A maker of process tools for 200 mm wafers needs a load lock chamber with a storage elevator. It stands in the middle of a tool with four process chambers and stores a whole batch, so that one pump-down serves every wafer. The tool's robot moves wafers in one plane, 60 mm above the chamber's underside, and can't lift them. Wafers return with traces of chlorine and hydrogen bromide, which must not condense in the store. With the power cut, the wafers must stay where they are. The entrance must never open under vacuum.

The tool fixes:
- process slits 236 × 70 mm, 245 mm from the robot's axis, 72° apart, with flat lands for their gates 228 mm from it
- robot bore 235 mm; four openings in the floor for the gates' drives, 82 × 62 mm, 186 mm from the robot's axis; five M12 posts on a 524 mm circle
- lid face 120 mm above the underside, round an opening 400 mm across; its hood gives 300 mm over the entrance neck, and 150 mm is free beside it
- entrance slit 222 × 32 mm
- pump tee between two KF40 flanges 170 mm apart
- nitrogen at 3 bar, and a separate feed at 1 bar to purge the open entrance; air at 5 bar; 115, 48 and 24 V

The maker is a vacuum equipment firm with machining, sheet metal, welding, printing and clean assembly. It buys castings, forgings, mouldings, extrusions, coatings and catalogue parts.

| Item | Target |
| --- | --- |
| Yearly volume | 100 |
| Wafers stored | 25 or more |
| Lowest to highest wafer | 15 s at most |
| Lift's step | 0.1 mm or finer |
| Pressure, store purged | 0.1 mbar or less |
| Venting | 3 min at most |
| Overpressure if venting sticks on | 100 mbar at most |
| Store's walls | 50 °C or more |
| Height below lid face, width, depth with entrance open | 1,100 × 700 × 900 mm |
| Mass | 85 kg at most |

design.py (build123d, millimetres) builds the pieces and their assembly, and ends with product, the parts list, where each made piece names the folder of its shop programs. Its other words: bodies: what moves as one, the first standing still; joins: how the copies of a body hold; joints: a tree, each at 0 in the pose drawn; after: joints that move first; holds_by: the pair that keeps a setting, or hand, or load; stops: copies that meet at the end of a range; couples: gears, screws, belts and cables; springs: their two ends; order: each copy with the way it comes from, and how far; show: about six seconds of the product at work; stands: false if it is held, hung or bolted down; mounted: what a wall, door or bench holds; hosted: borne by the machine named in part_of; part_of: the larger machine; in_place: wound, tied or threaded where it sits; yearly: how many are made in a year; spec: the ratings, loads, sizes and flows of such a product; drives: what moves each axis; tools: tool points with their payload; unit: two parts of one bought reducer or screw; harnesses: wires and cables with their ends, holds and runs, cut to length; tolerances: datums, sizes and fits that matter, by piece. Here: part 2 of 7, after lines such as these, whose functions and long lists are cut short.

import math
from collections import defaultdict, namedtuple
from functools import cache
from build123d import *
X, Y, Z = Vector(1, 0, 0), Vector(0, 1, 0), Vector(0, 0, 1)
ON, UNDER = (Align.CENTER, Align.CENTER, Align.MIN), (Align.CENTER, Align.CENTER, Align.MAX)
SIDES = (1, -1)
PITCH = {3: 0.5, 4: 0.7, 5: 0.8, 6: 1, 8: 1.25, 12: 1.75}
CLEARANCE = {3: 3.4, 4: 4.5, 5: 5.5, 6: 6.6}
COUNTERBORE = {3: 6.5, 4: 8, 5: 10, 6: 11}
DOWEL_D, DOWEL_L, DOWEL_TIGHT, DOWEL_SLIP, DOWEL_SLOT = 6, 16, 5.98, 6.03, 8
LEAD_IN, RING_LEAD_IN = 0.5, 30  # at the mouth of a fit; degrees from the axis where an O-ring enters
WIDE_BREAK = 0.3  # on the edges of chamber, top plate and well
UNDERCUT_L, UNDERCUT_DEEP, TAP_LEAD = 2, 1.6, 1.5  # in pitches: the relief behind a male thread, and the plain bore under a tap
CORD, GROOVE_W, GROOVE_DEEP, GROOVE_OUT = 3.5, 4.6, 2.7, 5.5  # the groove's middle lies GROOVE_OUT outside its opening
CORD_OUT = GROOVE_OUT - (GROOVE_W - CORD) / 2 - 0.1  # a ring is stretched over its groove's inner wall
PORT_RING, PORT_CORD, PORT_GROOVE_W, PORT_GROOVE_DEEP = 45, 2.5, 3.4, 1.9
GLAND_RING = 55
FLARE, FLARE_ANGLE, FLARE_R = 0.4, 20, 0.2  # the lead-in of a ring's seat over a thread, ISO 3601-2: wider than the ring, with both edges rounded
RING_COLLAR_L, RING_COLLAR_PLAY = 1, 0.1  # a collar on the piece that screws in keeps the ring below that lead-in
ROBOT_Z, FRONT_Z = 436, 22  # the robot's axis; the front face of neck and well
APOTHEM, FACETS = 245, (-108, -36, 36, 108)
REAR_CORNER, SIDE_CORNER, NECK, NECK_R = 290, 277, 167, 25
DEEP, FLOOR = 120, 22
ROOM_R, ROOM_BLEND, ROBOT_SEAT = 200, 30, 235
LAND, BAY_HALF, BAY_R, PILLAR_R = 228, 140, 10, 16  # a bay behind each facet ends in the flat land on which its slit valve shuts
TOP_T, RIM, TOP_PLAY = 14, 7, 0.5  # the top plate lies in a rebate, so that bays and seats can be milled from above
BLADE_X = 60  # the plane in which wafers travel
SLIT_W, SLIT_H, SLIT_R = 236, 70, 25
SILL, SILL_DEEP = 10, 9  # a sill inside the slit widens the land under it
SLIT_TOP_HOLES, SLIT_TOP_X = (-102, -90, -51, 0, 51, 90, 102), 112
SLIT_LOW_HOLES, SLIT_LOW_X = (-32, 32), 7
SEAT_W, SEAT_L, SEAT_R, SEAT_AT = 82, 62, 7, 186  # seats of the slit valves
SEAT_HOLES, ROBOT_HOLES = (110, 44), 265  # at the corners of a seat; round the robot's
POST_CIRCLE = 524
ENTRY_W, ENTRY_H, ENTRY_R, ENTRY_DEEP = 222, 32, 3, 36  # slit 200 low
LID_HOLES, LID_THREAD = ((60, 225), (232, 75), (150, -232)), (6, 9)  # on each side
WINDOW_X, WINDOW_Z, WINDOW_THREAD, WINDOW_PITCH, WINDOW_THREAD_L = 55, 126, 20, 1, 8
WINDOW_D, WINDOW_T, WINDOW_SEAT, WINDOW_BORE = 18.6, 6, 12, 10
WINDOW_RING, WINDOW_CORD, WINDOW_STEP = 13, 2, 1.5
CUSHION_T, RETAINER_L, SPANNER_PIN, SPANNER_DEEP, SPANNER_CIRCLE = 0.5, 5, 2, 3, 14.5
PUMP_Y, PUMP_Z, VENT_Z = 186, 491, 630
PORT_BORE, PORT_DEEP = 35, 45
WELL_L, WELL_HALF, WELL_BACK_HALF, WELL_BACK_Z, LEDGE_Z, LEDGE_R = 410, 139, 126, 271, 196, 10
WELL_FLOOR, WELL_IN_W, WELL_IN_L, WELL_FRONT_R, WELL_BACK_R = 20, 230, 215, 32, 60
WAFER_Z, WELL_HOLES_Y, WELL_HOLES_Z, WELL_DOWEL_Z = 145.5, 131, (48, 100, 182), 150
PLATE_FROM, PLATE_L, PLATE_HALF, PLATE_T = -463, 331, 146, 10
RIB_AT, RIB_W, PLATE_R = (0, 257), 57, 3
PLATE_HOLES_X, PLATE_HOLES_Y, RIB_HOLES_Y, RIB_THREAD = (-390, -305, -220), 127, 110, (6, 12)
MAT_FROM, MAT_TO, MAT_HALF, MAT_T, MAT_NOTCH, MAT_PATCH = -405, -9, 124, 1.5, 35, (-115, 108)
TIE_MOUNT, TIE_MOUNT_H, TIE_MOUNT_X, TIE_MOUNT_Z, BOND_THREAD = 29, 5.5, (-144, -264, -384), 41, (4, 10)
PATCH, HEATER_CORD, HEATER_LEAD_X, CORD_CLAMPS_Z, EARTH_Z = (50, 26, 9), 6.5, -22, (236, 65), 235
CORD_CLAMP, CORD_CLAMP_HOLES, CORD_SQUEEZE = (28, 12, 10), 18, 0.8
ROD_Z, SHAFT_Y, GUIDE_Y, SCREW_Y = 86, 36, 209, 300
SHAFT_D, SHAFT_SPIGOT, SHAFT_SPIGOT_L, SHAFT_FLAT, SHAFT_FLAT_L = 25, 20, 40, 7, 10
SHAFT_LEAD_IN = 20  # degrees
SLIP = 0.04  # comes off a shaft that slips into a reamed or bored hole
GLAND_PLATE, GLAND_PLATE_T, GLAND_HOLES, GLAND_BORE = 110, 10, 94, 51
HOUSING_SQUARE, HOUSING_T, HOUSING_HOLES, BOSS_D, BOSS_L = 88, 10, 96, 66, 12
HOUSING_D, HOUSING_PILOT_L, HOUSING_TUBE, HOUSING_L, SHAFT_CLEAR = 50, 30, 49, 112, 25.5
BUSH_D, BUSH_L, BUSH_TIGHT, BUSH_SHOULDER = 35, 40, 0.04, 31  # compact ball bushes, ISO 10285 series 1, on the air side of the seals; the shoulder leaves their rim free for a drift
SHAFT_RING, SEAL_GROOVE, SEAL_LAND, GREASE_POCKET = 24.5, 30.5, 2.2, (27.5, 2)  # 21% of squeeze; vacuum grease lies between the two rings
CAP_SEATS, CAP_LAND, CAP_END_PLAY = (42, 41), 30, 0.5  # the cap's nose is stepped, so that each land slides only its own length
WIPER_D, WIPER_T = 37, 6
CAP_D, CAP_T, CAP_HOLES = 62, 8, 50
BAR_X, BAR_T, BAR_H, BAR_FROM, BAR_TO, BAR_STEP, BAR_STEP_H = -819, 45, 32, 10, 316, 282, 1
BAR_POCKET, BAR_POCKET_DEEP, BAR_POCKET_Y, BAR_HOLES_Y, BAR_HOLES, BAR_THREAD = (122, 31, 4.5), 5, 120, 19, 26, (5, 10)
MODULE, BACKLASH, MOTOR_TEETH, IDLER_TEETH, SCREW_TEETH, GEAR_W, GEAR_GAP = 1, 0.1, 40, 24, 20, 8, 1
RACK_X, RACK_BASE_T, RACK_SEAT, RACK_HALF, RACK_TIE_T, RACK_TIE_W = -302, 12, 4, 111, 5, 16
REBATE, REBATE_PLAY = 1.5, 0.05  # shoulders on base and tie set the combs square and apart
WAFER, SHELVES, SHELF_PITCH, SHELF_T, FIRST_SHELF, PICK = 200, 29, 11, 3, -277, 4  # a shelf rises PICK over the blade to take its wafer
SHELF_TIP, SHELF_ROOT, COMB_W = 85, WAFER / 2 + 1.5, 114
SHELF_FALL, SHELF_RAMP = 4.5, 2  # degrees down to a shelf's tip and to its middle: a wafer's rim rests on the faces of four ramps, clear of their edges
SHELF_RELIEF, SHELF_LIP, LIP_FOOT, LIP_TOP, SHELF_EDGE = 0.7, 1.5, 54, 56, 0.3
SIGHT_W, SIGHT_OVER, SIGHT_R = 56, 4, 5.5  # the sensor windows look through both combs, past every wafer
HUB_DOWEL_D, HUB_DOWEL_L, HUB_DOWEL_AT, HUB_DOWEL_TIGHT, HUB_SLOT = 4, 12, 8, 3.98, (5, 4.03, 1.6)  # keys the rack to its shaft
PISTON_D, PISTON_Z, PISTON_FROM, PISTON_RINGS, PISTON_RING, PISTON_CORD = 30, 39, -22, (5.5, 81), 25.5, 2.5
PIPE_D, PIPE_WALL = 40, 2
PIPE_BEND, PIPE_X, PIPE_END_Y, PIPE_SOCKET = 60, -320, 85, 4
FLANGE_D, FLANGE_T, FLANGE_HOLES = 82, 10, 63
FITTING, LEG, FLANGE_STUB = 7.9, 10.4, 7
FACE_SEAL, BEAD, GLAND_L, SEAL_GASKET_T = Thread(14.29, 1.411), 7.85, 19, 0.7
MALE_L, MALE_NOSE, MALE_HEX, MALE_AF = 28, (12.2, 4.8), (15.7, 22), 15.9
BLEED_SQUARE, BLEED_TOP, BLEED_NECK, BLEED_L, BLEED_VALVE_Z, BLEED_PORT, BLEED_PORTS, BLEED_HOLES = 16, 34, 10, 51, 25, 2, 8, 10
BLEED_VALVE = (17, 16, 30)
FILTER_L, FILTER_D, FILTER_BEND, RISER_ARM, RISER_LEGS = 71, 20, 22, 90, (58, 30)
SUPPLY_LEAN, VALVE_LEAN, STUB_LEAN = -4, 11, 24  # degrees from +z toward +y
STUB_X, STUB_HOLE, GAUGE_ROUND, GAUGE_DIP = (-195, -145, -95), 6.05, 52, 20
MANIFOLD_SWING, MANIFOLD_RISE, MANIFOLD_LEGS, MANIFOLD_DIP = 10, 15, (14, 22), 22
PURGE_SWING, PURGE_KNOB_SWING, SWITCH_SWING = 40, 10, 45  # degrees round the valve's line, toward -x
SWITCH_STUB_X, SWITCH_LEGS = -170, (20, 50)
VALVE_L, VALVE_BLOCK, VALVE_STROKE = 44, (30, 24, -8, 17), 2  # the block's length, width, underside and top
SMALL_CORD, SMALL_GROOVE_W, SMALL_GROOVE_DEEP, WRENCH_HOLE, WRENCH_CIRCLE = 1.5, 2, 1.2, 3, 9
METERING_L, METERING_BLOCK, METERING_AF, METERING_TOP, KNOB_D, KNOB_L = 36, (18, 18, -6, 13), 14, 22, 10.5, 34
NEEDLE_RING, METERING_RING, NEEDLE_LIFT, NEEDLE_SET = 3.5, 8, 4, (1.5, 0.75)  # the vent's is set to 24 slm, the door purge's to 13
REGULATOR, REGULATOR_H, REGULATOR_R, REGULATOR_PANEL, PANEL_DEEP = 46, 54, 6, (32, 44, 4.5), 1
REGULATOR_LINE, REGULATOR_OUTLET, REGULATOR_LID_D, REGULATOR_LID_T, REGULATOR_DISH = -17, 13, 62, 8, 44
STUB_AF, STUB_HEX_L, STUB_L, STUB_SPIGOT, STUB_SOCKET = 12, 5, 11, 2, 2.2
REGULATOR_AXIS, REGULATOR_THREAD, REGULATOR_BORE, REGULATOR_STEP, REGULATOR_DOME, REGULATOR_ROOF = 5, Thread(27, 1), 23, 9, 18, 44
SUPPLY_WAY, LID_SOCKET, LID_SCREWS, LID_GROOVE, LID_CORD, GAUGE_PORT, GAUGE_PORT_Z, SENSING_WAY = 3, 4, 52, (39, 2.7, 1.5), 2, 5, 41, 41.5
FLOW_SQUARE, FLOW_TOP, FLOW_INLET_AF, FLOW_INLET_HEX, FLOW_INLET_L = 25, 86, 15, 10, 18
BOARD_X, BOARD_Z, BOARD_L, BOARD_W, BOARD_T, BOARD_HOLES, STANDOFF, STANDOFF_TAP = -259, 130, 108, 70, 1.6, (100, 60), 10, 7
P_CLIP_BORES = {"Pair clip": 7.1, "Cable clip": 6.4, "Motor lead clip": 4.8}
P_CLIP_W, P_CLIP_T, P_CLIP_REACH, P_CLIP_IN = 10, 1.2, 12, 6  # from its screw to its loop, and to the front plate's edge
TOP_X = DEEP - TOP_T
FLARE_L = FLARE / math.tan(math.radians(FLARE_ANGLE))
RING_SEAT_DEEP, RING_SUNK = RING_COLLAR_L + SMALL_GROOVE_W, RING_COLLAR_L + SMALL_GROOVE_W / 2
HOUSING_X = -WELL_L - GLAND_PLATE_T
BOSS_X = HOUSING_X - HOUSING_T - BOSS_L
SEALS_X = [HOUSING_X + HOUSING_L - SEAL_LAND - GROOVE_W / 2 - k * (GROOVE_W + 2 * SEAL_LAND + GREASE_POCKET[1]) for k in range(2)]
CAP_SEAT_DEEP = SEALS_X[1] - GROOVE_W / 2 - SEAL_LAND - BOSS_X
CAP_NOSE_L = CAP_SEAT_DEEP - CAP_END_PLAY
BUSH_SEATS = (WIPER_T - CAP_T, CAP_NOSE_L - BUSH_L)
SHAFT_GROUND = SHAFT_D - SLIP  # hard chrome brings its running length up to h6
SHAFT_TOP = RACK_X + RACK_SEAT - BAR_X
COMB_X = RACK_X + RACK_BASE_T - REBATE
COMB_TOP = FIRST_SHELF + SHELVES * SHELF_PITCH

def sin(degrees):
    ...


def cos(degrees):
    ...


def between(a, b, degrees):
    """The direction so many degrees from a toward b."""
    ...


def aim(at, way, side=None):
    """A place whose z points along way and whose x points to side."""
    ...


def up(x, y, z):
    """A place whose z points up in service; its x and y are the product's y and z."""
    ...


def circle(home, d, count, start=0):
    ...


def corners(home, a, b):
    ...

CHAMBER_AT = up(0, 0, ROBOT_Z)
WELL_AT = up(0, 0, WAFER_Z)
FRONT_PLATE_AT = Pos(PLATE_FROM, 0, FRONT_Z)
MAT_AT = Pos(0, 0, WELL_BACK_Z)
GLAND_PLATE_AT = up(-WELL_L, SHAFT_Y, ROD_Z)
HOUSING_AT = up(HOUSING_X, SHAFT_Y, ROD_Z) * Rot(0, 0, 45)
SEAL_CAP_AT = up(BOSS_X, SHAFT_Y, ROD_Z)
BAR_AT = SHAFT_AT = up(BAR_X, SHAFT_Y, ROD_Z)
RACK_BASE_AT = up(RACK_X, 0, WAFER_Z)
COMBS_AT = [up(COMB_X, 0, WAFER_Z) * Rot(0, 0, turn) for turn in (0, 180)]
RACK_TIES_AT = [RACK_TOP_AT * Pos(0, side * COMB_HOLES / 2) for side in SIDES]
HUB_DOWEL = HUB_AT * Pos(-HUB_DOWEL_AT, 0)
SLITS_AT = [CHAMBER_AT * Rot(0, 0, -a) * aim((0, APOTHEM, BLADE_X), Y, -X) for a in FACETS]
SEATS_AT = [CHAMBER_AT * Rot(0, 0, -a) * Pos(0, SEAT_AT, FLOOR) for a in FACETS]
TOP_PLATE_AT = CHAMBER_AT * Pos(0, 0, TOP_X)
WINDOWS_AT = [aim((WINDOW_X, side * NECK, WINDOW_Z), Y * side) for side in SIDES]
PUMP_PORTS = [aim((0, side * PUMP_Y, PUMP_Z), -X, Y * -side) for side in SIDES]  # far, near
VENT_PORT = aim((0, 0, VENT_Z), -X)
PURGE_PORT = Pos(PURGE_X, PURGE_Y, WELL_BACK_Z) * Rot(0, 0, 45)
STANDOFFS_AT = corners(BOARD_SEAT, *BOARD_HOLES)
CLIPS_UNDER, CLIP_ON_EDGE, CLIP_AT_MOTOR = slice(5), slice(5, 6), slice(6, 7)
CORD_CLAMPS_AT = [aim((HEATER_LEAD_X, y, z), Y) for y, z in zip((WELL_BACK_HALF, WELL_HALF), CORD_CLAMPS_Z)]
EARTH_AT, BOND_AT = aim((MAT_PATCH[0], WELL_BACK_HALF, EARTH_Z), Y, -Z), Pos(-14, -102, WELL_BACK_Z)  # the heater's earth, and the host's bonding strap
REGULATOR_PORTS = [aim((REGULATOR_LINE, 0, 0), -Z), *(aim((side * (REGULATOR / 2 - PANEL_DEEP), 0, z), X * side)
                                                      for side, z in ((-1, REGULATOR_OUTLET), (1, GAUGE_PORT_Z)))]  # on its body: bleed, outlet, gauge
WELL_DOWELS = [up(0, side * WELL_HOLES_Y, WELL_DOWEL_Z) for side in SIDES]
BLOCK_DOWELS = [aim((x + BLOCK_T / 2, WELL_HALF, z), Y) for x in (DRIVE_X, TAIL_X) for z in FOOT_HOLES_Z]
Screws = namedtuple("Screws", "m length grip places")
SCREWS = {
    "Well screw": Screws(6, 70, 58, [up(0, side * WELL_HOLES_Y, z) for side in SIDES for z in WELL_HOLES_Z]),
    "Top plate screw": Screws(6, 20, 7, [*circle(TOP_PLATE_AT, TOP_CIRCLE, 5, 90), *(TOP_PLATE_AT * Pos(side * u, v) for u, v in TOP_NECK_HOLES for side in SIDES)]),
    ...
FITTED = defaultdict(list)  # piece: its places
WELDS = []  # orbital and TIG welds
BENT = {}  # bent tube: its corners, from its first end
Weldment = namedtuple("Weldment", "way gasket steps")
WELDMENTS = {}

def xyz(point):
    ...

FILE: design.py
def put(copies, way=None, travel=40):
    """A step of the assembly: one copy or several, and the side they come from."""
    step = {"put": [copies] if isinstance(copies, str) else list(copies)}
    return step if way is None else {**step, "from": xyz(way), "travel": travel}


def fit(piece, place):
    FITTED[piece].append(place)
    return f"{piece}-{len(FITTED[piece])}"


class GasLine:
    """The open end of a line: each call welds or screws the next piece to it and moves on."""

    def __init__(self, at, way, last, weldment, heavy=False):
        self.at, self.way, self.last, self.weldment, self.heavy = Vector(at), way, last, weldment, heavy

    def sized(self, piece):
        return "Heavy " + piece.lower() if self.heavy else piece

    def weld(self, piece, length, side=None, *rest_of_unit):
        place = aim(self.at, self.way, side)
        unit = [fit(name, place) for name in (piece, *rest_of_unit)]
        WELDS.append([unit[0], self.last, "weld"])
        WELDMENTS[self.weldment].steps.append(put(unit, self.way, 15))
        self.at, self.last, self.place = self.at + self.way * length, unit[0], place
        return self

    def tube(self, length):
        return self.weld(self.sized(f"Gas tube {length}"), length)

    def bent(self, piece, *points):
        """A tube through these corners to the last point; the first lies straight ahead."""
        self.weld(piece, 0, points[1] - points[0])
        BENT[piece] = [Vector(), *((self.place.inverse() * Pos(p)).position for p in points)]
        self.at, self.way = points[-1], (points[-1] - points[-2]).normalized()
        return self

    def elbow(self, way):
        self.weld(self.sized("Weld elbow"), LEG, way)
        self.at, self.way = self.at + way * LEG, way
        return self

    def tee(self, way):
        """Gives the branch."""
        self.weld(self.sized("Weld tee"), 2 * LEG, way)
        return GasLine(self.at + (way - self.way) * LEG, way, self.last, self.weldment, self.heavy)

    def seal(self, gasket="Face seal gasket"):
        self.gasket = fit(gasket, aim(self.at, self.way))
        self.at += self.way * SEAL_GASKET_T
        return self

    def cross(self, way):
        """Gives both branches."""
        self.weld("Weld cross", 2 * LEG, way)
        return [GasLine(self.at + (way * side - self.way) * LEG, way * side, self.last, self.weldment) for side in SIDES]

    def valve(self, body, length, stem, flow=1):
        """flow: -1 where the gas comes from the line's open end."""
        self.weld(body, length)
        FITTED[body][-1] = aim(self.at - self.way * length / 2, stem, self.way * flow)
        return self

    def flow_switch(self, side):
        """Comes up to its outlet and goes on from its inlet."""
        home = aim(self.female().at, self.way, side)
        self.screw_on("flow switch", FLOW_TOP + FLOW_INLET_L, side, "Flow switch body")
        self.last, self.weldment = fit("Flow switch inlet", home), "door purge valve"
        WELDMENTS[self.weldment] = Weldment(self.way, None, [put(self.last)])
        return self

    def regulator(self, side):
        """Comes up to its bleed outlet and goes on from its lid; gives the main outlet."""
        self.weld("Regulator body", 0)
        FITTED["Regulator body"][-1] = home = aim(self.at - side * REGULATOR_LINE, self.way, side)
        outlet = GasLine((home * REGULATOR_PORTS[1]).position, -side, self.last, self.weldment).weld("Weld stub", STUB_L)
        self.last, self.weldment, self.heavy = fit("Regulator lid", home * Pos(0, 0, REGULATOR_H)), "regulator lid", False
        WELDMENTS[self.weldment] = Weldment(self.way, None, [put(self.last)])
        self.at += self.way * (REGULATOR_H + REGULATOR_LID_T - LID_SOCKET)
        return outlet

    def female(self, gasket="Face seal gasket"):
        return self.weld(self.sized("Face seal gland"), GLAND_L, None, self.sized("Face seal nut")).seal(gasket)

    def male(self, piece="Face seal male"):
        self.weld(self.sized(piece), MALE_L)
        FITTED[self.sized(piece)][-1] = aim(self.at, -self.way)
        return self

    def screw_on(self, name, length, side, *unit):
        """Begins a new weldment, or puts a whole instrument, on the gasket just laid."""
        first = [fit(piece, aim(self.at, self.way, side)) for piece in unit]
        WELDMENTS[name] = Weldment(self.way, self.gasket, [put(first)])
        self.at, self.last, self.weldment = self.at + self.way * length, first[0], name
        return self

    def union(self, name, gasket="Face seal gasket"):
        return self.female(gasket).screw_on(name, MALE_L, None, self.sized("Face seal male"))

    def capped(self, name):
        self.male().seal().screw_on(name, 0, None, "Face seal cap")

    def plugged(self, name):
        self.female().screw_on(name, 0, None, "Face seal plug")


def gas_inlet(name, port):
    way = Plane(port).z_dir
    flange, diffuser = fit("Gas flange", port), fit("Diffuser", port)
    WELDMENTS[name] = Weldment(way, None, [put(flange), put(diffuser, -way)])
    return GasLine(port.position + way * (FLANGE_T + FLANGE_STUB), way, flange, name, heavy=True)


for number, pipe in ((1, "Far pump line"), (2, "Near pump line")):
    WELDS += [[f"{pipe}-1", f"Pump flange-{number}", "weld"], [f"KF40 flange-{number}", f"{pipe}-1", "weld"]]
    WELDMENTS[pipe.lower()] = Weldment(-X, None, [put(f"Pump flange-{number}"), put(f"{pipe}-1", -X), put(f"KF40 flange-{number}", Y * -SIDES[number - 1])])

SUPPLY_UP, VALVE_UP, STUB_UP = (between(Z, Y, lean) for lean in (SUPPLY_LEAN, VALVE_LEAN, STUB_LEAN))
SUPPLY_ACROSS, VALVE_ACROSS, STUB_ACROSS = (way.cross(X) for way in (SUPPLY_UP, VALVE_UP, STUB_UP))

# Nitrogen: the bleed into the well with its orifice, filter and valve, the regulator above it, and the supply
line = gas_inlet("purge inlet", PURGE_PORT).elbow(-X).union("bleed elbow", "Orifice gasket").elbow(SUPPLY_UP).female("Filter gasket")
vent = line.screw_on("regulator stick", BLEED_L, SUPPLY_ACROSS, "Bleed block").regulator(SUPPLY_ACROSS)
line.tube(70).union("supply arm").tube(30).elbow(between(SUPPLY_ACROSS, X, 6)).tube(110).union("supply end")
kink = line.at + line.way * 15
INLET = line.bent("Inlet tube", kink, kink + between(line.way, between(SUPPLY_UP, X, 20), 35) * 15).male("Nitrogen inlet")

# The vent: a capped tap for the host, then filter, a plugged tap, metering valve and vent valve
vent.tee(X).tube(90).elbow(VALVE_UP).tube(165).capped("tap cap")
corner = vent.at + vent.way * FILTER_BEND
vent.bent("Filter bend", corner, corner - VALVE_UP * FILTER_BEND).female().screw_on("filter", FILTER_L, None, "Gas filter").seal()
vent.screw_on("valve stick", GLAND_L, None, "Face seal gland", "Face seal nut")
FITTED["Face seal gland"][-1] = FITTED["Face seal nut"][-1] = aim(vent.at, VALVE_UP)
vent.elbow(X).tube(165).elbow(VALVE_UP).tube(12).tee(-X).plugged("filtered tap plug")
vent.tube(12).valve("Metering valve body", METERING_L, -VALVE_ACROSS).valve("Vent valve body", VALVE_L, between(-VALVE_ACROSS, X, 35))

# Behind the vent valve: the purge that the host turns on while the door is open, with its metering valve and flow switch
PURGE_WAY, SWITCH_WAY = (between(VALVE_ACROSS, -X, swing) for swing in (PURGE_SWING, SWITCH_SWING))
branch = vent.tee(PURGE_WAY).union("door purge arm").tube(60).elbow(VALVE_UP).tube(30).flow_switch(-PURGE_WAY)
DOOR_PURGE = branch.valve("Metering valve body", METERING_L, between(-VALVE_ACROSS, -X, PURGE_KNOB_SWING), flow=-1).male("Nitrogen inlet")
vent.union("vent riser")

# The vent inlet of the chamber, with two capped taps, and the riser that joins it to the valve
line = gas_inlet("vent inlet", VENT_PORT).tube(12).union("first tap")
line.tee(Y).capped("first tap cap")
line.tube(12).union("second tap")
line.tee(Y).capped("second tap cap")
RISER_GASKET, RISER_NUT = line.female().gasket, f"Heavy face seal nut-{len(FITTED['Heavy face seal nut'])}"
riser_top = line.at - X * (MALE_L + LEG) - Y * (RISER_ARM + 2 * LEG) - Z * LEG
vent.bent("Riser tube", vent.at + VALVE_UP * RISER_LEGS[0], riser_top - Z * RISER_LEGS[1], riser_top).elbow(Y).tube(RISER_ARM).elbow(X).male()

# Stubs on the near pump line, where the gas stands still while the lock is vented: gauge manifold, relief valve, spare port, heated-wire gauge, atmosphere switch
GAUGE_OUT = between(-Y, -X, GAUGE_ROUND)
STUBS = [*((Vector(x, -PUMP_Y, PUMP_Z), STUB_UP) for x in STUB_X),
         (Vector(PIPE_X + PIPE_BEND, PIPE_BEND - PUMP_Y, PUMP_Z) + GAUGE_OUT * PIPE_BEND, between(GAUGE_OUT, -Z, GAUGE_DIP)),
         (Vector(SWITCH_STUB_X, -PUMP_Y, PUMP_Z), VALVE_ACROSS)]
line, relief, spare, gauge, room = (GasLine(at + way * (PIPE_D / 2 - 3), way, "Near pump line-1", "near pump line") for at, way in STUBS)
relief.tube(20).female().screw_on("relief valve", 0, None, "Relief valve body")
spare.tube(12).capped("spare port cap")
gauge.tube(12).female().screw_on("gauge", 0, Z, "Vacuum gauge")
corner = room.at + room.way * SWITCH_LEGS[0]
room.bent("Switch bend", corner, corner + SWITCH_WAY * SWITCH_LEGS[1]).female()
room.screw_on("atmosphere switch", 0, VALVE_UP.cross(SWITCH_WAY), "Atmosphere switch body", "Atmosphere switch cap")
level = between(-X, STUB_ACROSS, MANIFOLD_SWING)
MANIFOLD_WAY, MANIFOLD_UP, MANIFOLD_OUT = between(level, STUB_UP, MANIFOLD_RISE), between(STUB_UP, -level, MANIFOLD_RISE), STUB_UP.cross(level)
MANIFOLD_FRONT = between(MANIFOLD_OUT, -MANIFOLD_UP, MANIFOLD_DIP)
corner = line.tube(20).union("manifold bend").at + STUB_UP * MANIFOLD_LEGS[0]
line.bent("Manifold bend", corner, corner + MANIFOLD_WAY * MANIFOLD_LEGS[1]).union("gauge manifold").tube(12)
branch, tap = line.cross(MANIFOLD_FRONT)
branch.female().screw_on("absolute switch", 0, None, "Absolute switch")
tap.capped("manifold cap")
line.tube(12).plugged("leak test plug")

METERING_AT = FITTED["Metering valve body"]
VENT_VALVE_AT, RELIEF_AT, REGULATOR_AT, REGULATOR_LID_AT = (FITTED[name][0] for name in ("Vent valve body", "Relief valve body", "Regulator body", "Regulator lid"))
FLOW_SWITCH_AT, ROOM_SWITCH_AT = FITTED["Flow switch body"][0], FITTED["Atmosphere switch body"][0]
NEEDLES_AT = [place * Pos(0, 0, lift) for place, lift in zip(METERING_AT, NEEDLE_SET)]
SENSING_AT = REGULATOR_AT * Pos(REGULATOR_AXIS, 0)
BLEED_BLOCK_AT = FITTED["Bleed block"][0]
BLEED_VALVE_AT = BLEED_BLOCK_AT * aim((BLEED_SQUARE / 2, 0, BLEED_VALVE_Z), X, Z)
SCREWS["Regulator lid screw"] = Screws(3, 10, 4.5, circle(REGULATOR_LID_AT, LID_SCREWS, 4, 45))
SCREWS["Bleed valve screw"] = Screws(3, 35, BLEED_VALVE[2], [BLEED_VALVE_AT * Pos(0, side * BLEED_HOLES / 2) for side in SIDES])


# ---------------------------------------------------------------- features that many pieces have
def own(home, places):
    """Places of the product in the coordinates of the piece that stands at home."""
    return [home.inverse() * place for place in places]


def rod(d, z0, z1, *places, mode=Mode.ADD):
    with Locations(*[place * Pos(0, 0, z0) for place in places or [Pos()]]):
        Cylinder(d / 2, z1 - z0, align=ON, mode=mode)


def hole(d, z0, z1, *places):
    rod(d, z0, z1, *places, mode=Mode.SUBTRACT)


def block(x, y, z, mode=Mode.ADD):
    """A box between two values on each axis."""
    with Locations((sum(x) / 2, sum(y) / 2, sum(z) / 2)):
        Box(*(abs(b - a) for a, b in (x, y, z)), mode=mode)


def prism(sketch, z0, z1, place=Pos(), mode=Mode.ADD):
    extrude(place * Pos(0, 0, z0) * sketch, z1 - z0, dir=Plane(place).z_dir, mode=mode)


def pocket(sketch, z0, z1, place=Pos()):
    prism(sketch, z0, z1, place, Mode.SUBTRACT)


def turned(*profile):
    """A closed profile of (diameter, z), turned about z."""
    with BuildSketch(Plane.XZ, mode=Mode.PRIVATE) as section:
        Polygon(*[(d / 2, z) for d, z in profile], align=None)
    revolve(section.sketch, Axis.Z)


def outline(*points):
    """A polygon; a third number rounds that corner."""
    with BuildSketch(mode=Mode.PRIVATE) as flat:
        Polygon(*[p[:2] for p in points], align=None)
        for p in points:
            if len(p) > 2:
                fillet(flat.vertices().sort_by_distance((*p[:2], 0))[0], p[2])
    return flat.sketch


def rounded(w, h, r, grow=0):
    with BuildSketch(mode=Mode.PRIVATE) as flat:
        RectangleRounded(w + 2 * grow, h + 2 * grow, r + grow)
    return flat.sketch


def hexagon(across_flats):
    with BuildSketch(mode=Mode.PRIVATE) as flat:
        RegularPolygon(across_flats / 2, 6, major_radius=False)
    return flat.sketch


def spur_teeth(count):
    """An involute gear of 20 degrees, with a tooth on +x."""
    pitch = count * MODULE / 2
    base, root, tip = pitch * cos(20), pitch - 1.25 * MODULE, pitch + MODULE
    foot = max(base, pitch - MODULE)

    def involute(r):
        angle = math.acos(min(base / r, 1))
        return math.degrees(math.tan(angle) - angle)

    def flank(r, tooth, side):
        half = math.degrees((math.pi * MODULE / 2 - BACKLASH) / (2 * pitch)) + involute(pitch) - involute(r)
        angle = 360 * tooth / count + side * half
        return r * cos(angle), r * sin(angle)

    with BuildSketch(mode=Mode.PRIVATE) as flat:
        with BuildLine():
            for k in range(count):
                for side in SIDES:
                    Line(flank(root, k, side), flank(foot, k, side))
                    ThreePointArc(*(flank(r, k, side) for r in (foot, pitch, tip)))
                RadiusArc(flank(tip, k, 1), flank(tip, k, -1), tip)
                RadiusArc(flank(root, k + 1, -1), flank(root, k, 1), root)
        make_face()
    return flat.sketch


def screwed(thread, tip, shoulder):
    """The profile of a male thread, from its chamfered tip to the relief at its shoulder."""
    way = math.copysign(1, shoulder - tip)
    root, relief = thread.d - UNDERCUT_DEEP * thread.pitch, shoulder - way * UNDERCUT_L * thread.pitch
    return [(root, tip), (thread.d, tip + way * (thread.d - root) / 2), (thread.d, relief), (root, relief), (root, shoulder)]


def ring_core(bore):
    """The floor of a piston's groove, for 15% of squeeze."""
    return bore - 1.7 * PISTON_CORD


def ring_seat(thread):
    """The counterbore for a small O-ring that lies in the relief of this thread."""
    return thread.d - UNDERCUT_DEEP * thread.pitch + 2 * SMALL_GROOVE_DEEP


def flared_seat(thread, mouth):
    """That counterbore with its lead-in, in a face that looks up at the height mouth."""
    r, floor, over = ring_seat(thread) / 2, mouth - RING_SEAT_DEEP, mouth + FLARE
    rim = r + 2 * FLARE
    section = outline((0, floor), (r, floor), (r, mouth - FLARE_L, FLARE_R), (r + FLARE, mouth, FLARE_R), (rim, mouth), (rim, over), (0, over))
    revolve(Plane.XZ * section, Axis.Z, mode=Mode.SUBTRACT)


def collared(thread, tip, shoulder):
    """The profile of the thread that goes down into such a seat: its relief takes the ring, and its collar fills the lead-in."""
    d, low = ring_seat(thread) - RING_COLLAR_PLAY, shoulder - RING_COLLAR_L
    return [*screwed(thread, tip, low), (d, low), (d, shoulder)]


def ring_groove(d, core, low, width):
    """The profile of an O-ring's groove in a piston or stem, upward."""
    return [(d, low), (core, low), (core, low + width), (d, low + width)]


def threaded_bore(thread, depth, place):
    """Flat at its floor, and tapped as deep as a tap goes."""
    hole(thread.d - thread.pitch, -depth, 0, place)
    hole(thread.d, TAP_LEAD * thread.pitch - depth, 0, place)


def tapped(m, depth, *places):
    """A blind thread, drilled two pitches deeper."""
    hole(m, -depth, 0, *places)
    hole(m - PITCH[m], -depth - 2 * PITCH[m], 0, *places)


def lead_in(d, *places, angle=45, size=LEAD_IN):
    """A cone at the mouth of a hole; each place lies on the face, with its z pointing out."""
    with Locations(*places or [Pos()]):
        Cone(d / 2, d / 2 + size, size / math.tan(math.radians(angle)), align=UNDER, mode=Mode.SUBTRACT)


def far_end(place, length):
    """The other mouth of a hole of that length."""
    return place * Pos(0, 0, -length) * Rot(180, 0, 0)


def thread_depth(name):
    m, length, grip, _ = SCREWS[name]
    return math.ceil(length - grip + 1.5 * PITCH[m])


def threads_for(home, *names, only=slice(None)):
    for name in names:
        tapped(SCREWS[name].m, thread_depth(name), *own(home, SCREWS[name].places[only]))


def holes_for(home, name, sunk=0, only=slice(None)):
    """Clearance holes, with counterbores so deep."""
    m, _, grip, places = SCREWS[name]
    hole(CLEARANCE[m], 0, grip, *own(home, places[only]))
    if sunk:
        hole(COUNTERBORE[m], grip, grip + sunk, *own(home, places[only]))


def groove(opening, place=Pos()):
    """For a cord ring round an opening, which is a function of how far it is grown."""
    pocket(opening(GROOVE_OUT + GROOVE_W / 2) - opening(GROOVE_OUT - GROOVE_W / 2), -GROOVE_DEEP, 0, place)


def groove_chamfers(opening, place):
    """Breaks both edges of such a groove."""
    with BuildPart(mode=Mode.PRIVATE) as flare:
        extrude(Pos(0, 0, -WIDE_BREAK) * opening(GROOVE_OUT + GROOVE_W / 2), WIDE_BREAK, taper=-45)
        extrude(Pos(0, 0, -WIDE_BREAK) * opening(GROOVE_OUT - GROOVE_W / 2), WIDE_BREAK, taper=45, mode=Mode.SUBTRACT)
    add(place * flare.part, mode=Mode.SUBTRACT)


def port_groove(z0, bore=PORT_RING, width=PORT_GROOVE_W, depth=PORT_GROOVE_DEEP):
    with BuildSketch(mode=Mode.PRIVATE) as flat:
        Circle(bore / 2 + width)
        Circle(bore / 2, mode=Mode.SUBTRACT)
    pocket(flat.sketch, z0, z0 + depth)


def cord_ring(opening, out=CORD_OUT):
    """The ring in that groove; the grooved face is z = 0."""
    path = Pos(0, 0, CORD / 2 - GROOVE_DEEP) * opening(out).face().outer_wire()
    with BuildPart() as ring:
        with BuildSketch(Plane(path @ 0, z_dir=path % 0)):
            Circle(CORD / 2)
        sweep(path=path)
    return ring.part


def o_ring(bore, cord):
    with BuildPart() as ring:
        Torus((bore + cord) / 2, cord / 2)
    return ring.part


def sleeve(d, bore, length, edge=0):
    with BuildPart() as part:
        rod(d, 0, length)
        hole(bore, 0, length)
        if edge:
            chamfer(part.edges().filter_by(GeomType.CIRCLE), edge)
    return part.part


def coil_spring(coil):
    return sleeve(coil.outer, coil.outer - 2 * coil.wire, coil.fitted)


def bent_tube(d, wall, radius, points):
    with BuildPart() as tube:
        with BuildLine():
            FilletPolyline(*points, radius=radius)
        with BuildSketch():
            Circle(d / 2)
            Circle(d / 2 - wall, mode=Mode.SUBTRACT)
        sweep()
    return tube.part


# ---------------------------------------------------------------- chamber and well
def slit(grow=0):
    return rounded(SLIT_W, SLIT_H, SLIT_R, grow)


def throat(grow=0):
    """What the sill leaves of the slit."""
    return Pos(0, SILL / 2) * rounded(SLIT_W, SLIT_H - SILL, SLIT_R, grow)


def entry(grow=0):
    return rounded(ENTRY_W, ENTRY_H, ENTRY_R, grow)


def valve_seat(grow=0):
    return rounded(SEAT_W, SEAT_L, SEAT_R, grow)


def robot_seat(grow=0):
    with BuildSketch(mode=Mode.PRIVATE) as flat:
        Circle(ROBOT_SEAT / 2 + grow)
    return flat.sketch

def well_room(grow=0):
    w, l, front, back = WELL_IN_W / 2 + grow, WELL_IN_L / 2 + grow, WELL_FRONT_R + grow, WELL_BACK_R + grow
    return outline((-w, -l, front), (w, -l, front), (w, l, back), (-w, l, back))


def top_opening(grow=0):
    """Round over the robot, with the passage to the elevator."""
    w, front = WELL_IN_W / 2 + grow, WAFER_Z - ROBOT_Z - WELL_IN_L / 2 - grow
    passage = outline((-w, front, WELL_FRONT_R + grow), (w, front, WELL_FRONT_R + grow), (w, 0), (-w, 0))
    with BuildSketch(mode=Mode.PRIVATE) as flat:
        Circle(ROOM_R + grow)
        add(passage)
        fillet(flat.vertices().filter_by_position(Axis.Y, -ROOM_R, -1), ROOM_BLEND - grow)
    return flat.sketch


def both_sides(half):
    return [*half, *[(-p[0], *p[1:]) for p in reversed(half)]]


def chamber_corners(inset=0, r=0, ahead=0):
    """So far inside facets and neck, with corners of radius r; the front lies so far ahead of the body's."""
    apothem, neck, wide, long = (size - inset for size in (APOTHEM, NECK, SIDE_CORNER, REAR_CORNER))

    def on_facet(angle, x):
        return x, (apothem - x * sin(angle)) / cos(angle)

    rear, side = FACETS[2:]
    outer = [on_facet(side, wide), on_facet(rear, wide), ((apothem - long * cos(rear)) / sin(rear), long)]
    return both_sides([(neck, FRONT_Z - ROBOT_Z - ahead), (*on_facet(side, neck), NECK_R + inset), *((*corner, r) if r else corner for corner in outer)])


def room_corners(grow=0):
    """The passage to the elevator and the four bays; the pillars between them stand on the host's posts."""
    w, half, land = WELL_IN_W / 2 + grow, BAY_HALF + grow, LAND + grow

    def in_bay(angle, u, v, r):
        return u * cos(angle) + v * sin(angle), v * cos(angle) - u * sin(angle), r

    rear, side = FACETS[2:]
    points = [(w, WAFER_Z - ROBOT_Z - WELL_IN_L / 2 - grow, WELL_FRONT_R + grow), in_bay(side, half, (w - half * cos(side)) / sin(side), ROOM_BLEND - grow)]
    for angle in (side, rear):
        points += [*(in_bay(angle, u, land, BAY_R + grow) for u in (half, -half)), in_bay(angle, -half, half * cos(rear) / sin(rear), PILLAR_R - grow)]
    return [*points, *both_sides(points)[len(points) + 1:]]


def chamber_room(grow=0):
    return outline(*room_corners(grow))


FACET_HOLES = [  # thread, depth, places: for the process chambers, through the rim above and blind below
    (4, RIM + 2, [facet * Pos(u, SLIT_TOP_X - BLADE_X) for facet in own(CHAMBER_AT, SLITS_AT) for u in SLIT_TOP_HOLES]),
    (6, 12, [facet * Pos(u, SLIT_LOW_X - BLADE_X) for facet in own(CHAMBER_AT, SLITS_AT) for u in SLIT_LOW_HOLES]),
]
HOST_HOLES = [  # for posts and lifting eyes; robot; slit valves
    (12, 24, circle(Rot(180, 0, 0), POST_CIRCLE, 5, -90)),
    (6, 12, circle(Pos(0, 0, FLOOR), ROBOT_HOLES, 10)),
    (5, 10, [place for seat in own(CHAMBER_AT, SEATS_AT) for place in corners(seat, *SEAT_HOLES)]),
]
LID_TAPS = [Pos(side * u, v, TOP_T) for u, v in LID_HOLES for side in SIDES]


def make_chamber_body():
    slits, seats, windows = (own(CHAMBER_AT, places) for places in (SLITS_AT, SEATS_AT, WINDOWS_AT))
    round_dowel, free_dowel = own(CHAMBER_AT, WELL_DOWELS)
    with BuildPart() as port:
        prism(slit(WIDE_BREAK), -SILL_DEEP, 0)
        extrude(Pos(0, 0, -SILL_DEEP) * Rot(0, 180, 0) * throat(WIDE_BREAK), WIDE_BREAK, taper=45)  # the sill's chamfer
        prism(throat(), LAND - APOTHEM, 0)
        prism(slit(), LAND - APOTHEM, 0, mode=Mode.INTERSECT)
        extrude(Pos(0, 0, LAND - APOTHEM) * throat(WIDE_BREAK), WIDE_BREAK, taper=45)  # and the land's
    with BuildPart() as body:
        prism(outline(*chamber_corners()), 0, DEEP)
        pocket(outline(*chamber_corners(RIM, BAY_R, 2 * BAY_R)), TOP_X, DEEP)
        pocket(chamber_room(), FLOOR, TOP_X)
        groove(chamber_room, Pos(0, 0, TOP_X))  # for the top plate
        hole(ROBOT_SEAT, 0, FLOOR)
        groove(robot_seat, Pos(0, 0, FLOOR))  # for the robot's flange
        groove_chamfers(robot_seat, Pos(0, 0, FLOOR))
        pocket(well_room(), 0, FLOOR, Pos(0, WAFER_Z - ROBOT_Z))
        for facet, seat in zip(slits, seats):
            add(facet * port.part, mode=Mode.SUBTRACT)
            groove(slit, facet)
            land, flange = body.faces().filter_by(Plane(facet)).group_by(Axis(facet))[-1].sort_by(SortBy.AREA)
            chamfer(land.edges() + flange.inner_wires().edges(), WIDE_BREAK)
            pocket(valve_seat(), -FLOOR, 0, seat)
            groove(valve_seat, seat)  # for the valve's flange
            groove_chamfers(valve_seat, seat)
        for m, depth, places in FACET_HOLES + HOST_HOLES:
            tapped(m, depth, *places)
        hole(PORT_BORE, -FLOOR, 0, *own(CHAMBER_AT, [*PUMP_PORTS, VENT_PORT]))
        pocket(entry(), -ENTRY_DEEP, 0, aim((0, FRONT_Z - ROBOT_Z, BLADE_X), -Y))
        hole(WINDOW_THREAD, -WINDOW_THREAD_L, 0, *windows)
        hole(WINDOW_THREAD - WINDOW_PITCH, -WINDOW_SEAT, 0, *windows)
        hole(WINDOW_RING + 2 * WINDOW_CORD, -WINDOW_SEAT - WINDOW_STEP, 0, *windows)
        hole(WINDOW_BORE, WELL_IN_W / 2 - NECK, 0, *windows)
        hole(DOWEL_SLIP, 0, DOWEL_L / 2 + 2, round_dowel)
        pocket(rounded(DOWEL_SLOT, DOWEL_SLIP, DOWEL_D / 2), 0, DOWEL_L / 2 + 2, free_dowel)  # takes up the error of the dowels' spacing
        holes_for(CHAMBER_AT, "Well screw", sunk=DEEP)
        threads_for(CHAMBER_AT, "Top plate screw", "Pivot screw", "Actuator screw")
        threads_for(CHAMBER_AT, "Flange screw", only=slice(12))
    return body.part


def make_top_plate():
    """The roof over the bays; the host's lid seals on it."""
    with BuildPart() as plate:
        prism(outline(*chamber_corners(RIM + TOP_PLAY, BAY_R)), 0, TOP_T)
        pocket(top_opening(), 0, TOP_T)
        groove(top_opening, Pos(0, 0, TOP_T))
        tapped(*LID_THREAD, *LID_TAPS)
        holes_for(TOP_PLATE_AT, "Top plate screw", sunk=TOP_T)
    return plate.part


def make_elevator_well():
    front, back, ledge = (z - WAFER_Z for z in (FRONT_Z, WELL_BACK_Z, LEDGE_Z))
    half = [(WELL_HALF, front), (WELL_HALF, ledge), (WELL_BACK_HALF, ledge, LEDGE_R), (WELL_BACK_HALF, back)]
    with BuildPart() as well:
        prism(outline(*both_sides(half)), -WELL_L, 0)
        pocket(well_room(), WELL_FLOOR - WELL_L, 0)
        groove(well_room)
        hole(HOUSING_D, 0, WELL_FLOOR, *own(WELL_AT, [GLAND_PLATE_AT]))
        hole(PORT_BORE, -PORT_DEEP, 0, *own(WELL_AT, [PURGE_PORT]))
        hole(DOWEL_TIGHT, -DOWEL_L / 2 - 2, 0, *own(WELL_AT, WELL_DOWELS + BLOCK_DOWELS))
        tapped(3, STANDOFF_TAP, *own(WELL_AT, STANDOFFS_AT))
        tapped(*BOND_THREAD, *own(WELL_AT, [BOND_AT]))
        threads_for(WELL_AT, "Well screw", "Front plate screw", "Gland plate screw", "Block screw", "Cover screw", "Clamp screw", "Pilot screw", "Earth screw", "Cord clamp screw")
        threads_for(WELL_AT, "Flange screw", only=slice(12, None))
    return well.part


HANDLER_HOLES = [aim((x + RIB_W / 2, side * RIB_HOLES_Y, -FRONT_Z), -Z) for x in RIB_AT for side in SIDES]  # for the cassette handler


def make_front_plate():
    with BuildPart() as plate:
        prism(rounded(PLATE_L, 2 * PLATE_HALF, PLATE_R), -PLATE_T, 0, Pos(PLATE_L / 2, 0))
        for x in RIB_AT:
            prism(rounded(RIB_W, 2 * PLATE_HALF, PLATE_R), -FRONT_Z, -PLATE_T, Pos(x + RIB_W / 2, 0))
        holes_for(FRONT_PLATE_AT, "Front plate screw")
        tapped(*RIB_THREAD, *HANDLER_HOLES)
        for clips in (CLIPS_UNDER, CLIP_ON_EDGE):
            threads_for(FRONT_PLATE_AT, "Clip screw", only=clips)
    return plate.part


@cache
def make_sensor_window():
    with BuildPart() as pane:
        rod(WINDOW_D, 0, WINDOW_T)
    return pane.part


@cache
def make_window_cushion():
    """Keeps the retainer's metal off the quartz."""
    return sleeve(WINDOW_D, WINDOW_BORE, CUSHION_T)


SPANNER_HOLES = circle(Pos(0, 0, RETAINER_L), SPANNER_CIRCLE, 2)


@cache
def make_window_retainer():
    with BuildPart() as ring:
        rod(WINDOW_THREAD, 0, RETAINER_L)
        chamfer(ring.edges().filter_by(GeomType.CIRCLE), 0.7)
        hole(WINDOW_BORE, 0, RETAINER_L)
        hole(SPANNER_PIN, -SPANNER_DEEP, 0, *SPANNER_HOLES)
    return ring.part


@cache
def make_slit_ring():
    return cord_ring(slit)


def make_robot_ring():
    return o_ring(ROBOT_SEAT + 2 * CORD_OUT - CORD, CORD)


def make_seat_ring():
    return cord_ring(valve_seat)


def make_top_ring():
    return cord_ring(chamber_room)


def make_lid_ring():
    return cord_ring(top_opening)


def make_well_ring():
    return cord_ring(well_room)


def make_heater_mat():
    with BuildPart() as mat:
        prism(outline((MAT_FROM, -MAT_HALF, 3), (MAT_TO - MAT_NOTCH, -MAT_HALF, 3), (MAT_TO - MAT_NOTCH, MAT_NOTCH - MAT_HALF, 3),
                      (MAT_TO, MAT_NOTCH - MAT_HALF, 3), (MAT_TO, MAT_HALF, 3), (MAT_FROM, MAT_HALF, 3)), 0, MAT_T)
        prism(rounded(*PATCH[:2], 6), MAT_T, PATCH[2], Pos(*MAT_PATCH))  # patch over thermostat, fuse and the cord's end
        hole(FLANGE_D + 6, 0, MAT_T, *own(MAT_AT, [PURGE_PORT]))
    return mat.part


@cache
def make_cord_clamp():
    """A saddle that squeezes the heater's cord against the well."""
    length, width, height = CORD_CLAMP
    with BuildPart() as clamp:
        prism(rounded(length, width, 2), 0, height)
        block((-HEATER_CORD / 2, HEATER_CORD / 2), (-width, width), (0, HEATER_CORD - CORD_SQUEEZE), Mode.SUBTRACT)
        holes_for(CORD_CLAMPS_AT[0], "Cord clamp screw", only=slice(2))
    return clamp.part


@cache
def make_tie_mount():
    with BuildPart() as mount:
        prism(rounded(TIE_MOUNT, TIE_MOUNT, 2), 0, 2)
        prism(rounded(13, 13, 1), 2, TIE_MOUNT_H)
        block((-2.5, 2.5), (-7, 7), (2, 4), Mode.SUBTRACT)
    return mount.part


def p_clip_loop(piece):
    return aim((0, P_CLIP_REACH, P_CLIP_BORES[piece] / 2 + P_CLIP_T), X)


@cache
def p_clip(piece):
    """A strap round the bundle; the screw draws its two ends together."""
    bore, half = P_CLIP_BORES[piece], P_CLIP_W / 2
    with BuildPart() as clip:
        rod(P_CLIP_W, 0, 2 * P_CLIP_T)
        block((-half, half), (0, P_CLIP_REACH), (0, 2 * P_CLIP_T))
        rod(bore + 2 * P_CLIP_T, -half, half, p_clip_loop(piece))
        hole(bore, -half, half, p_clip_loop(piece))
        hole(CLEARANCE[SCREWS["Clip screw"].m], 0, 2 * P_CLIP_T)
    return clip.part


@cache
def make_cable_tie(width, height):
    """Closed round a bundle that runs along x."""
    with BuildPart() as tie:
        prism(rounded(width, height, 1.5, 1) - rounded(width, height, 1.5), -1.25, 1.25, up(0, 0, 0))
        block((-2.3, 2.3), (-4.5, 0), (height / 2, height / 2 + 3.5))
    return tie.part


# ---------------------------------------------------------------- shaft seal and rack
def make_gland_plate():
    with BuildPart() as plate:
        prism(rounded(GLAND_PLATE, GLAND_PLATE, 2), -GLAND_PLATE_T, 0)
        hole(GLAND_BORE, -GLAND_PLATE_T, 0)
        port_groove(-PORT_GROOVE_DEEP, GLAND_RING)
        port_groove(-GLAND_PLATE_T, GLAND_RING)
        holes_for(GLAND_PLATE_AT, "Gland plate screw", sunk=GLAND_PLATE_T)
        hole(SCREWS["Housing screw"].m, -GLAND_PLATE_T, 0, *own(GLAND_PLATE_AT, SCREWS["Housing screw"].places))
    return plate.part


SEAL_GROOVES = [(d, x - HOUSING_X - width / 2, width) for d, width, x in
                ((SEAL_GROOVE, GROOVE_W, SEALS_X[1]), (*GREASE_POCKET, sum(SEALS_X) / 2), (SEAL_GROOVE, GROOVE_W, SEALS_X[0]))]  # diameter, lower flank, width


def housing_profile():
    """Boss, pilot and tube; the seals lie at the top, so that both bushes are in air."""
    low, (mouth, far) = BOSS_X - HOUSING_X, CAP_SEATS
    step, shoulder = low + CAP_SEAT_DEEP - CAP_LAND, low + CAP_SEAT_DEEP
    d, grooves = HOUSING_D - SLIP, [point for groove in SEAL_GROOVES for point in ring_groove(SHAFT_CLEAR, *groove)]
    return [(mouth + 2 * LEAD_IN, low), (BOSS_D - 1, low), (BOSS_D, low + 0.5), (BOSS_D, 0), (d, 0), (d, HOUSING_PILOT_L - 2), (HOUSING_TUBE, HOUSING_PILOT_L),
            (HOUSING_TUBE, HOUSING_L - 1), (HOUSING_TUBE - 2, HOUSING_L), (SHAFT_CLEAR, HOUSING_L), *reversed(grooves), (SHAFT_CLEAR, shoulder),
            (far, shoulder), (far, step + LEAD_IN), (mouth, step), (mouth, low + LEAD_IN)]


def make_seal_housing():
    with BuildPart() as housing:
        prism(rounded(HOUSING_SQUARE, HOUSING_SQUARE, 5), -HOUSING_T, 0)
        hole(HOUSING_D, -HOUSING_T, 0)
        turned(*housing_profile())
        holes_for(HOUSING_AT, "Housing screw", sunk=HOUSING_T)
        threads_for(HOUSING_AT, "Seal cap screw")
    return housing.part


@cache
def make_shaft_bush():
    return sleeve(BUSH_D + BUSH_TIGHT, SHAFT_D + 0.02, BUSH_L, LEAD_IN)  # oversize until it is pressed in


def make_seal_cap():
    """A cartridge: each ball bush is pressed in from its own end, and both come out of the housing with it."""
    (root, nose), (low, high), end = (d - SLIP for d in CAP_SEATS), BUSH_SEATS, CAP_NOSE_L
    with BuildPart() as cap:
        turned((WIPER_D, -CAP_T), (CAP_D - 2, -CAP_T), (CAP_D, 1 - CAP_T), (CAP_D, 0), (root, 0), (root, CAP_LAND), (nose, CAP_LAND + 1), (nose, end - 1), (nose - 1, end),
               (BUSH_D, end), (BUSH_D, high), (BUSH_SHOULDER, high), (BUSH_SHOULDER, low + BUSH_L), (BUSH_D, low + BUSH_L), (BUSH_D, low), (WIPER_D, low))
        lead_in(WIPER_D, far_end(Pos(), CAP_T))
        lead_in(BUSH_D, Pos(0, 0, end), far_end(Pos(), -low))
        holes_for(SEAL_CAP_AT, "Seal cap screw", sunk=CAP_T)
    return cap.part


def make_shaft_wiper():
    """Its lip, at z = 0, keeps the room's dust from riding into the seals."""
    lip = SHAFT_GROUND - 0.2
    with BuildPart() as wiper:
        turned((lip, 0), (lip + 1.5, 0), (WIPER_D - 4, 1.5), (WIPER_D - 3, 0), (WIPER_D, 0), (WIPER_D, WIPER_T - LEAD_IN), (WIPER_D - 2 * LEAD_IN, WIPER_T),
               (SHAFT_D + 2, WIPER_T), (SHAFT_D + 2, 2.5), (lip, 0.5))
    return wiper.part


def shaft_profile(d=SHAFT_GROUND):
    """A lead-in at each end takes it through seals and wiper."""
    spigot, foot, tip, taper = SHAFT_SPIGOT - SLIP, SHAFT_D - 1, SHAFT_D - 1.5, 2 * math.tan(math.radians(SHAFT_LEAD_IN))
    return [(0, -SHAFT_SPIGOT_L), (spigot - 2, -SHAFT_SPIGOT_L), (spigot, 1 - SHAFT_SPIGOT_L), (spigot, 0), (foot, 0), (d, (d - foot) / taper),
            (d, SHAFT_TOP - (d - tip) / taper), (tip, SHAFT_TOP), (0, SHAFT_TOP)]


def make_lift_shaft():
    with BuildPart() as shaft:
        turned(*shaft_profile())
        block((-SHAFT_D, SHAFT_D), (-SHAFT_FLAT, -SHAFT_D), (-(BAR_T + SHAFT_FLAT_L) / 2, -(BAR_T - SHAFT_FLAT_L) / 2), Mode.SUBTRACT)  # for the clocking screws
        hole(HUB_DOWEL_TIGHT, -HUB_DOWEL_L / 2 - 2, 0, *own(SHAFT_AT, [HUB_DOWEL]))
        threads_for(SHAFT_AT, "Vented hub screw", "Shaft screw")
    return shaft.part


HUB_SEAT = aim((SHAFT_Y, ROD_Z - WAFER_Z, 0), -Z)


def rebates(z):
    """A seat for a comb at each end."""
    for side in SIDES:
        block((side * (SHELF_TIP - REBATE_PLAY), side * RACK_HALF), (-COMB_W / 2, COMB_W / 2), (z - REBATE, z), Mode.SUBTRACT)


def make_rack_base():
    (u, v, _), lobe = HUB_SEAT.position, 22
    with BuildPart() as base:
        prism(outline((-RACK_HALF, -COMB_W / 2, 2), (u - lobe, -COMB_W / 2, 8), (u - lobe, v - lobe, 15), (u + lobe, v - lobe, 15), (u + lobe, -COMB_W / 2, 8),
                      (RACK_HALF, -COMB_W / 2, 2), (RACK_HALF, COMB_W / 2, 2), (-RACK_HALF, COMB_W / 2, 2)), 0, RACK_BASE_T)
        rebates(RACK_BASE_T)
        hole(SHAFT_D, -RACK_SEAT, 0, HUB_SEAT)
        lead_in(SHAFT_D, HUB_SEAT)
        pocket(rounded(*HUB_SLOT), 0, RACK_BASE_T, *own(RACK_BASE_AT, [HUB_DOWEL]))
        holes_for(RACK_BASE_AT, "Vented hub screw")
        holes_for(RACK_BASE_AT, "Vented comb screw")
    return base.part


REST = Vector(math.tan(math.radians(SHELF_FALL)), math.tan(math.radians(SHELF_RAMP))).normalized() * WAFER / 2  # where a wafer's rim touches a ramp
SLOT_MOUTH, SLOT_DEEP = (REST.X - SHELF_TIP) / cos(SHELF_FALL), round(SHELF_ROOT - REST.X, 1)  # before and behind that point
FIRST_SLOT = aim((REST.X, 0, FIRST_SHELF - COMB_X), between(X, Z, SHELF_FALL), Y)


def shelf_top():
    """Across a shelf, from its lip to its relieved middle; heights count from the wafer's underside."""
    slope = math.tan(math.radians(SHELF_RAMP))
    return both_sides([(COMB_W / 2, SHELF_LIP), (LIP_TOP, SHELF_LIP), (LIP_FOOT, (LIP_FOOT - REST.Y) * slope), (REST.Y - SHELF_RELIEF / slope, -SHELF_RELIEF)])


SIGHT_L = (SHELVES - 1) * SHELF_PITCH + 2 * SIGHT_OVER
SIGHT = aim((RACK_HALF, 0, FIRST_SHELF - COMB_X - SIGHT_OVER + SIGHT_L / 2), X, Z)


@cache
def make_rack_comb():
    """The shelves of one side, for wafer 200; the origin lies on the wafers' axis."""
    gap, half = SHELF_PITCH - SHELF_T, COMB_W / 2
    section, floor = (outline(*shelf_top()[::-1], (half, top), (-half, top)) for top in (gap, gap / 2))
    roof = outline((-half, gap / 2), (half, gap / 2), (half, gap), (-half, gap))
    mouth = up(*(FIRST_SLOT * Pos(0, 0, -SLOT_MOUTH)).position)
    with BuildPart() as slot:
        prism(section, -SLOT_DEEP, SLOT_DEEP, FIRST_SLOT)
        for flank, side in zip((roof, floor), SIDES):  # chamfers
            extrude(mouth * Pos(0, side * SHELF_EDGE) * flank, 3 * SHELF_EDGE, dir=between(X, Z * -side, 45))
    with BuildPart() as comb:
        block((SHELF_TIP, RACK_HALF), (-half, half), (0, COMB_TOP - COMB_X))
        with Locations(*[(0, 0, k * SHELF_PITCH) for k in range(SHELVES)]):
            add(slot.part, mode=Mode.SUBTRACT)
        pocket(rounded(SIGHT_L, SIGHT_W, SIGHT_R), SHELF_TIP - RACK_HALF, 0, SIGHT)
        threads_for(COMBS_AT[0], "Vented comb screw", "Vented tie screw", only=slice(2))
    return comb.part


@cache
def make_rack_tie():
    with BuildPart() as tie:
        prism(rounded(2 * RACK_HALF, RACK_TIE_W, 2), -REBATE, RACK_TIE_T)
        rebates(0)
        holes_for(RACK_TIES_AT[0], "Vented tie screw", only=slice(0, None, 2))
    return tie.part


# ---------------------------------------------------------------- elevator drive
def on_bar(y, x=0):
    return aim((y - SHAFT_Y, BAR_H / 2, x - BAR_T / 2), Y)


BAR_GUIDE, BAR_NUT = Pos(GUIDE_Y - SHAFT_Y, 0), Pos(SCREW_Y - SHAFT_Y, 0)
BAR_TAPS = [on_bar(BAR_HOLES_Y, side * BAR_HOLES / 2) for side in SIDES]
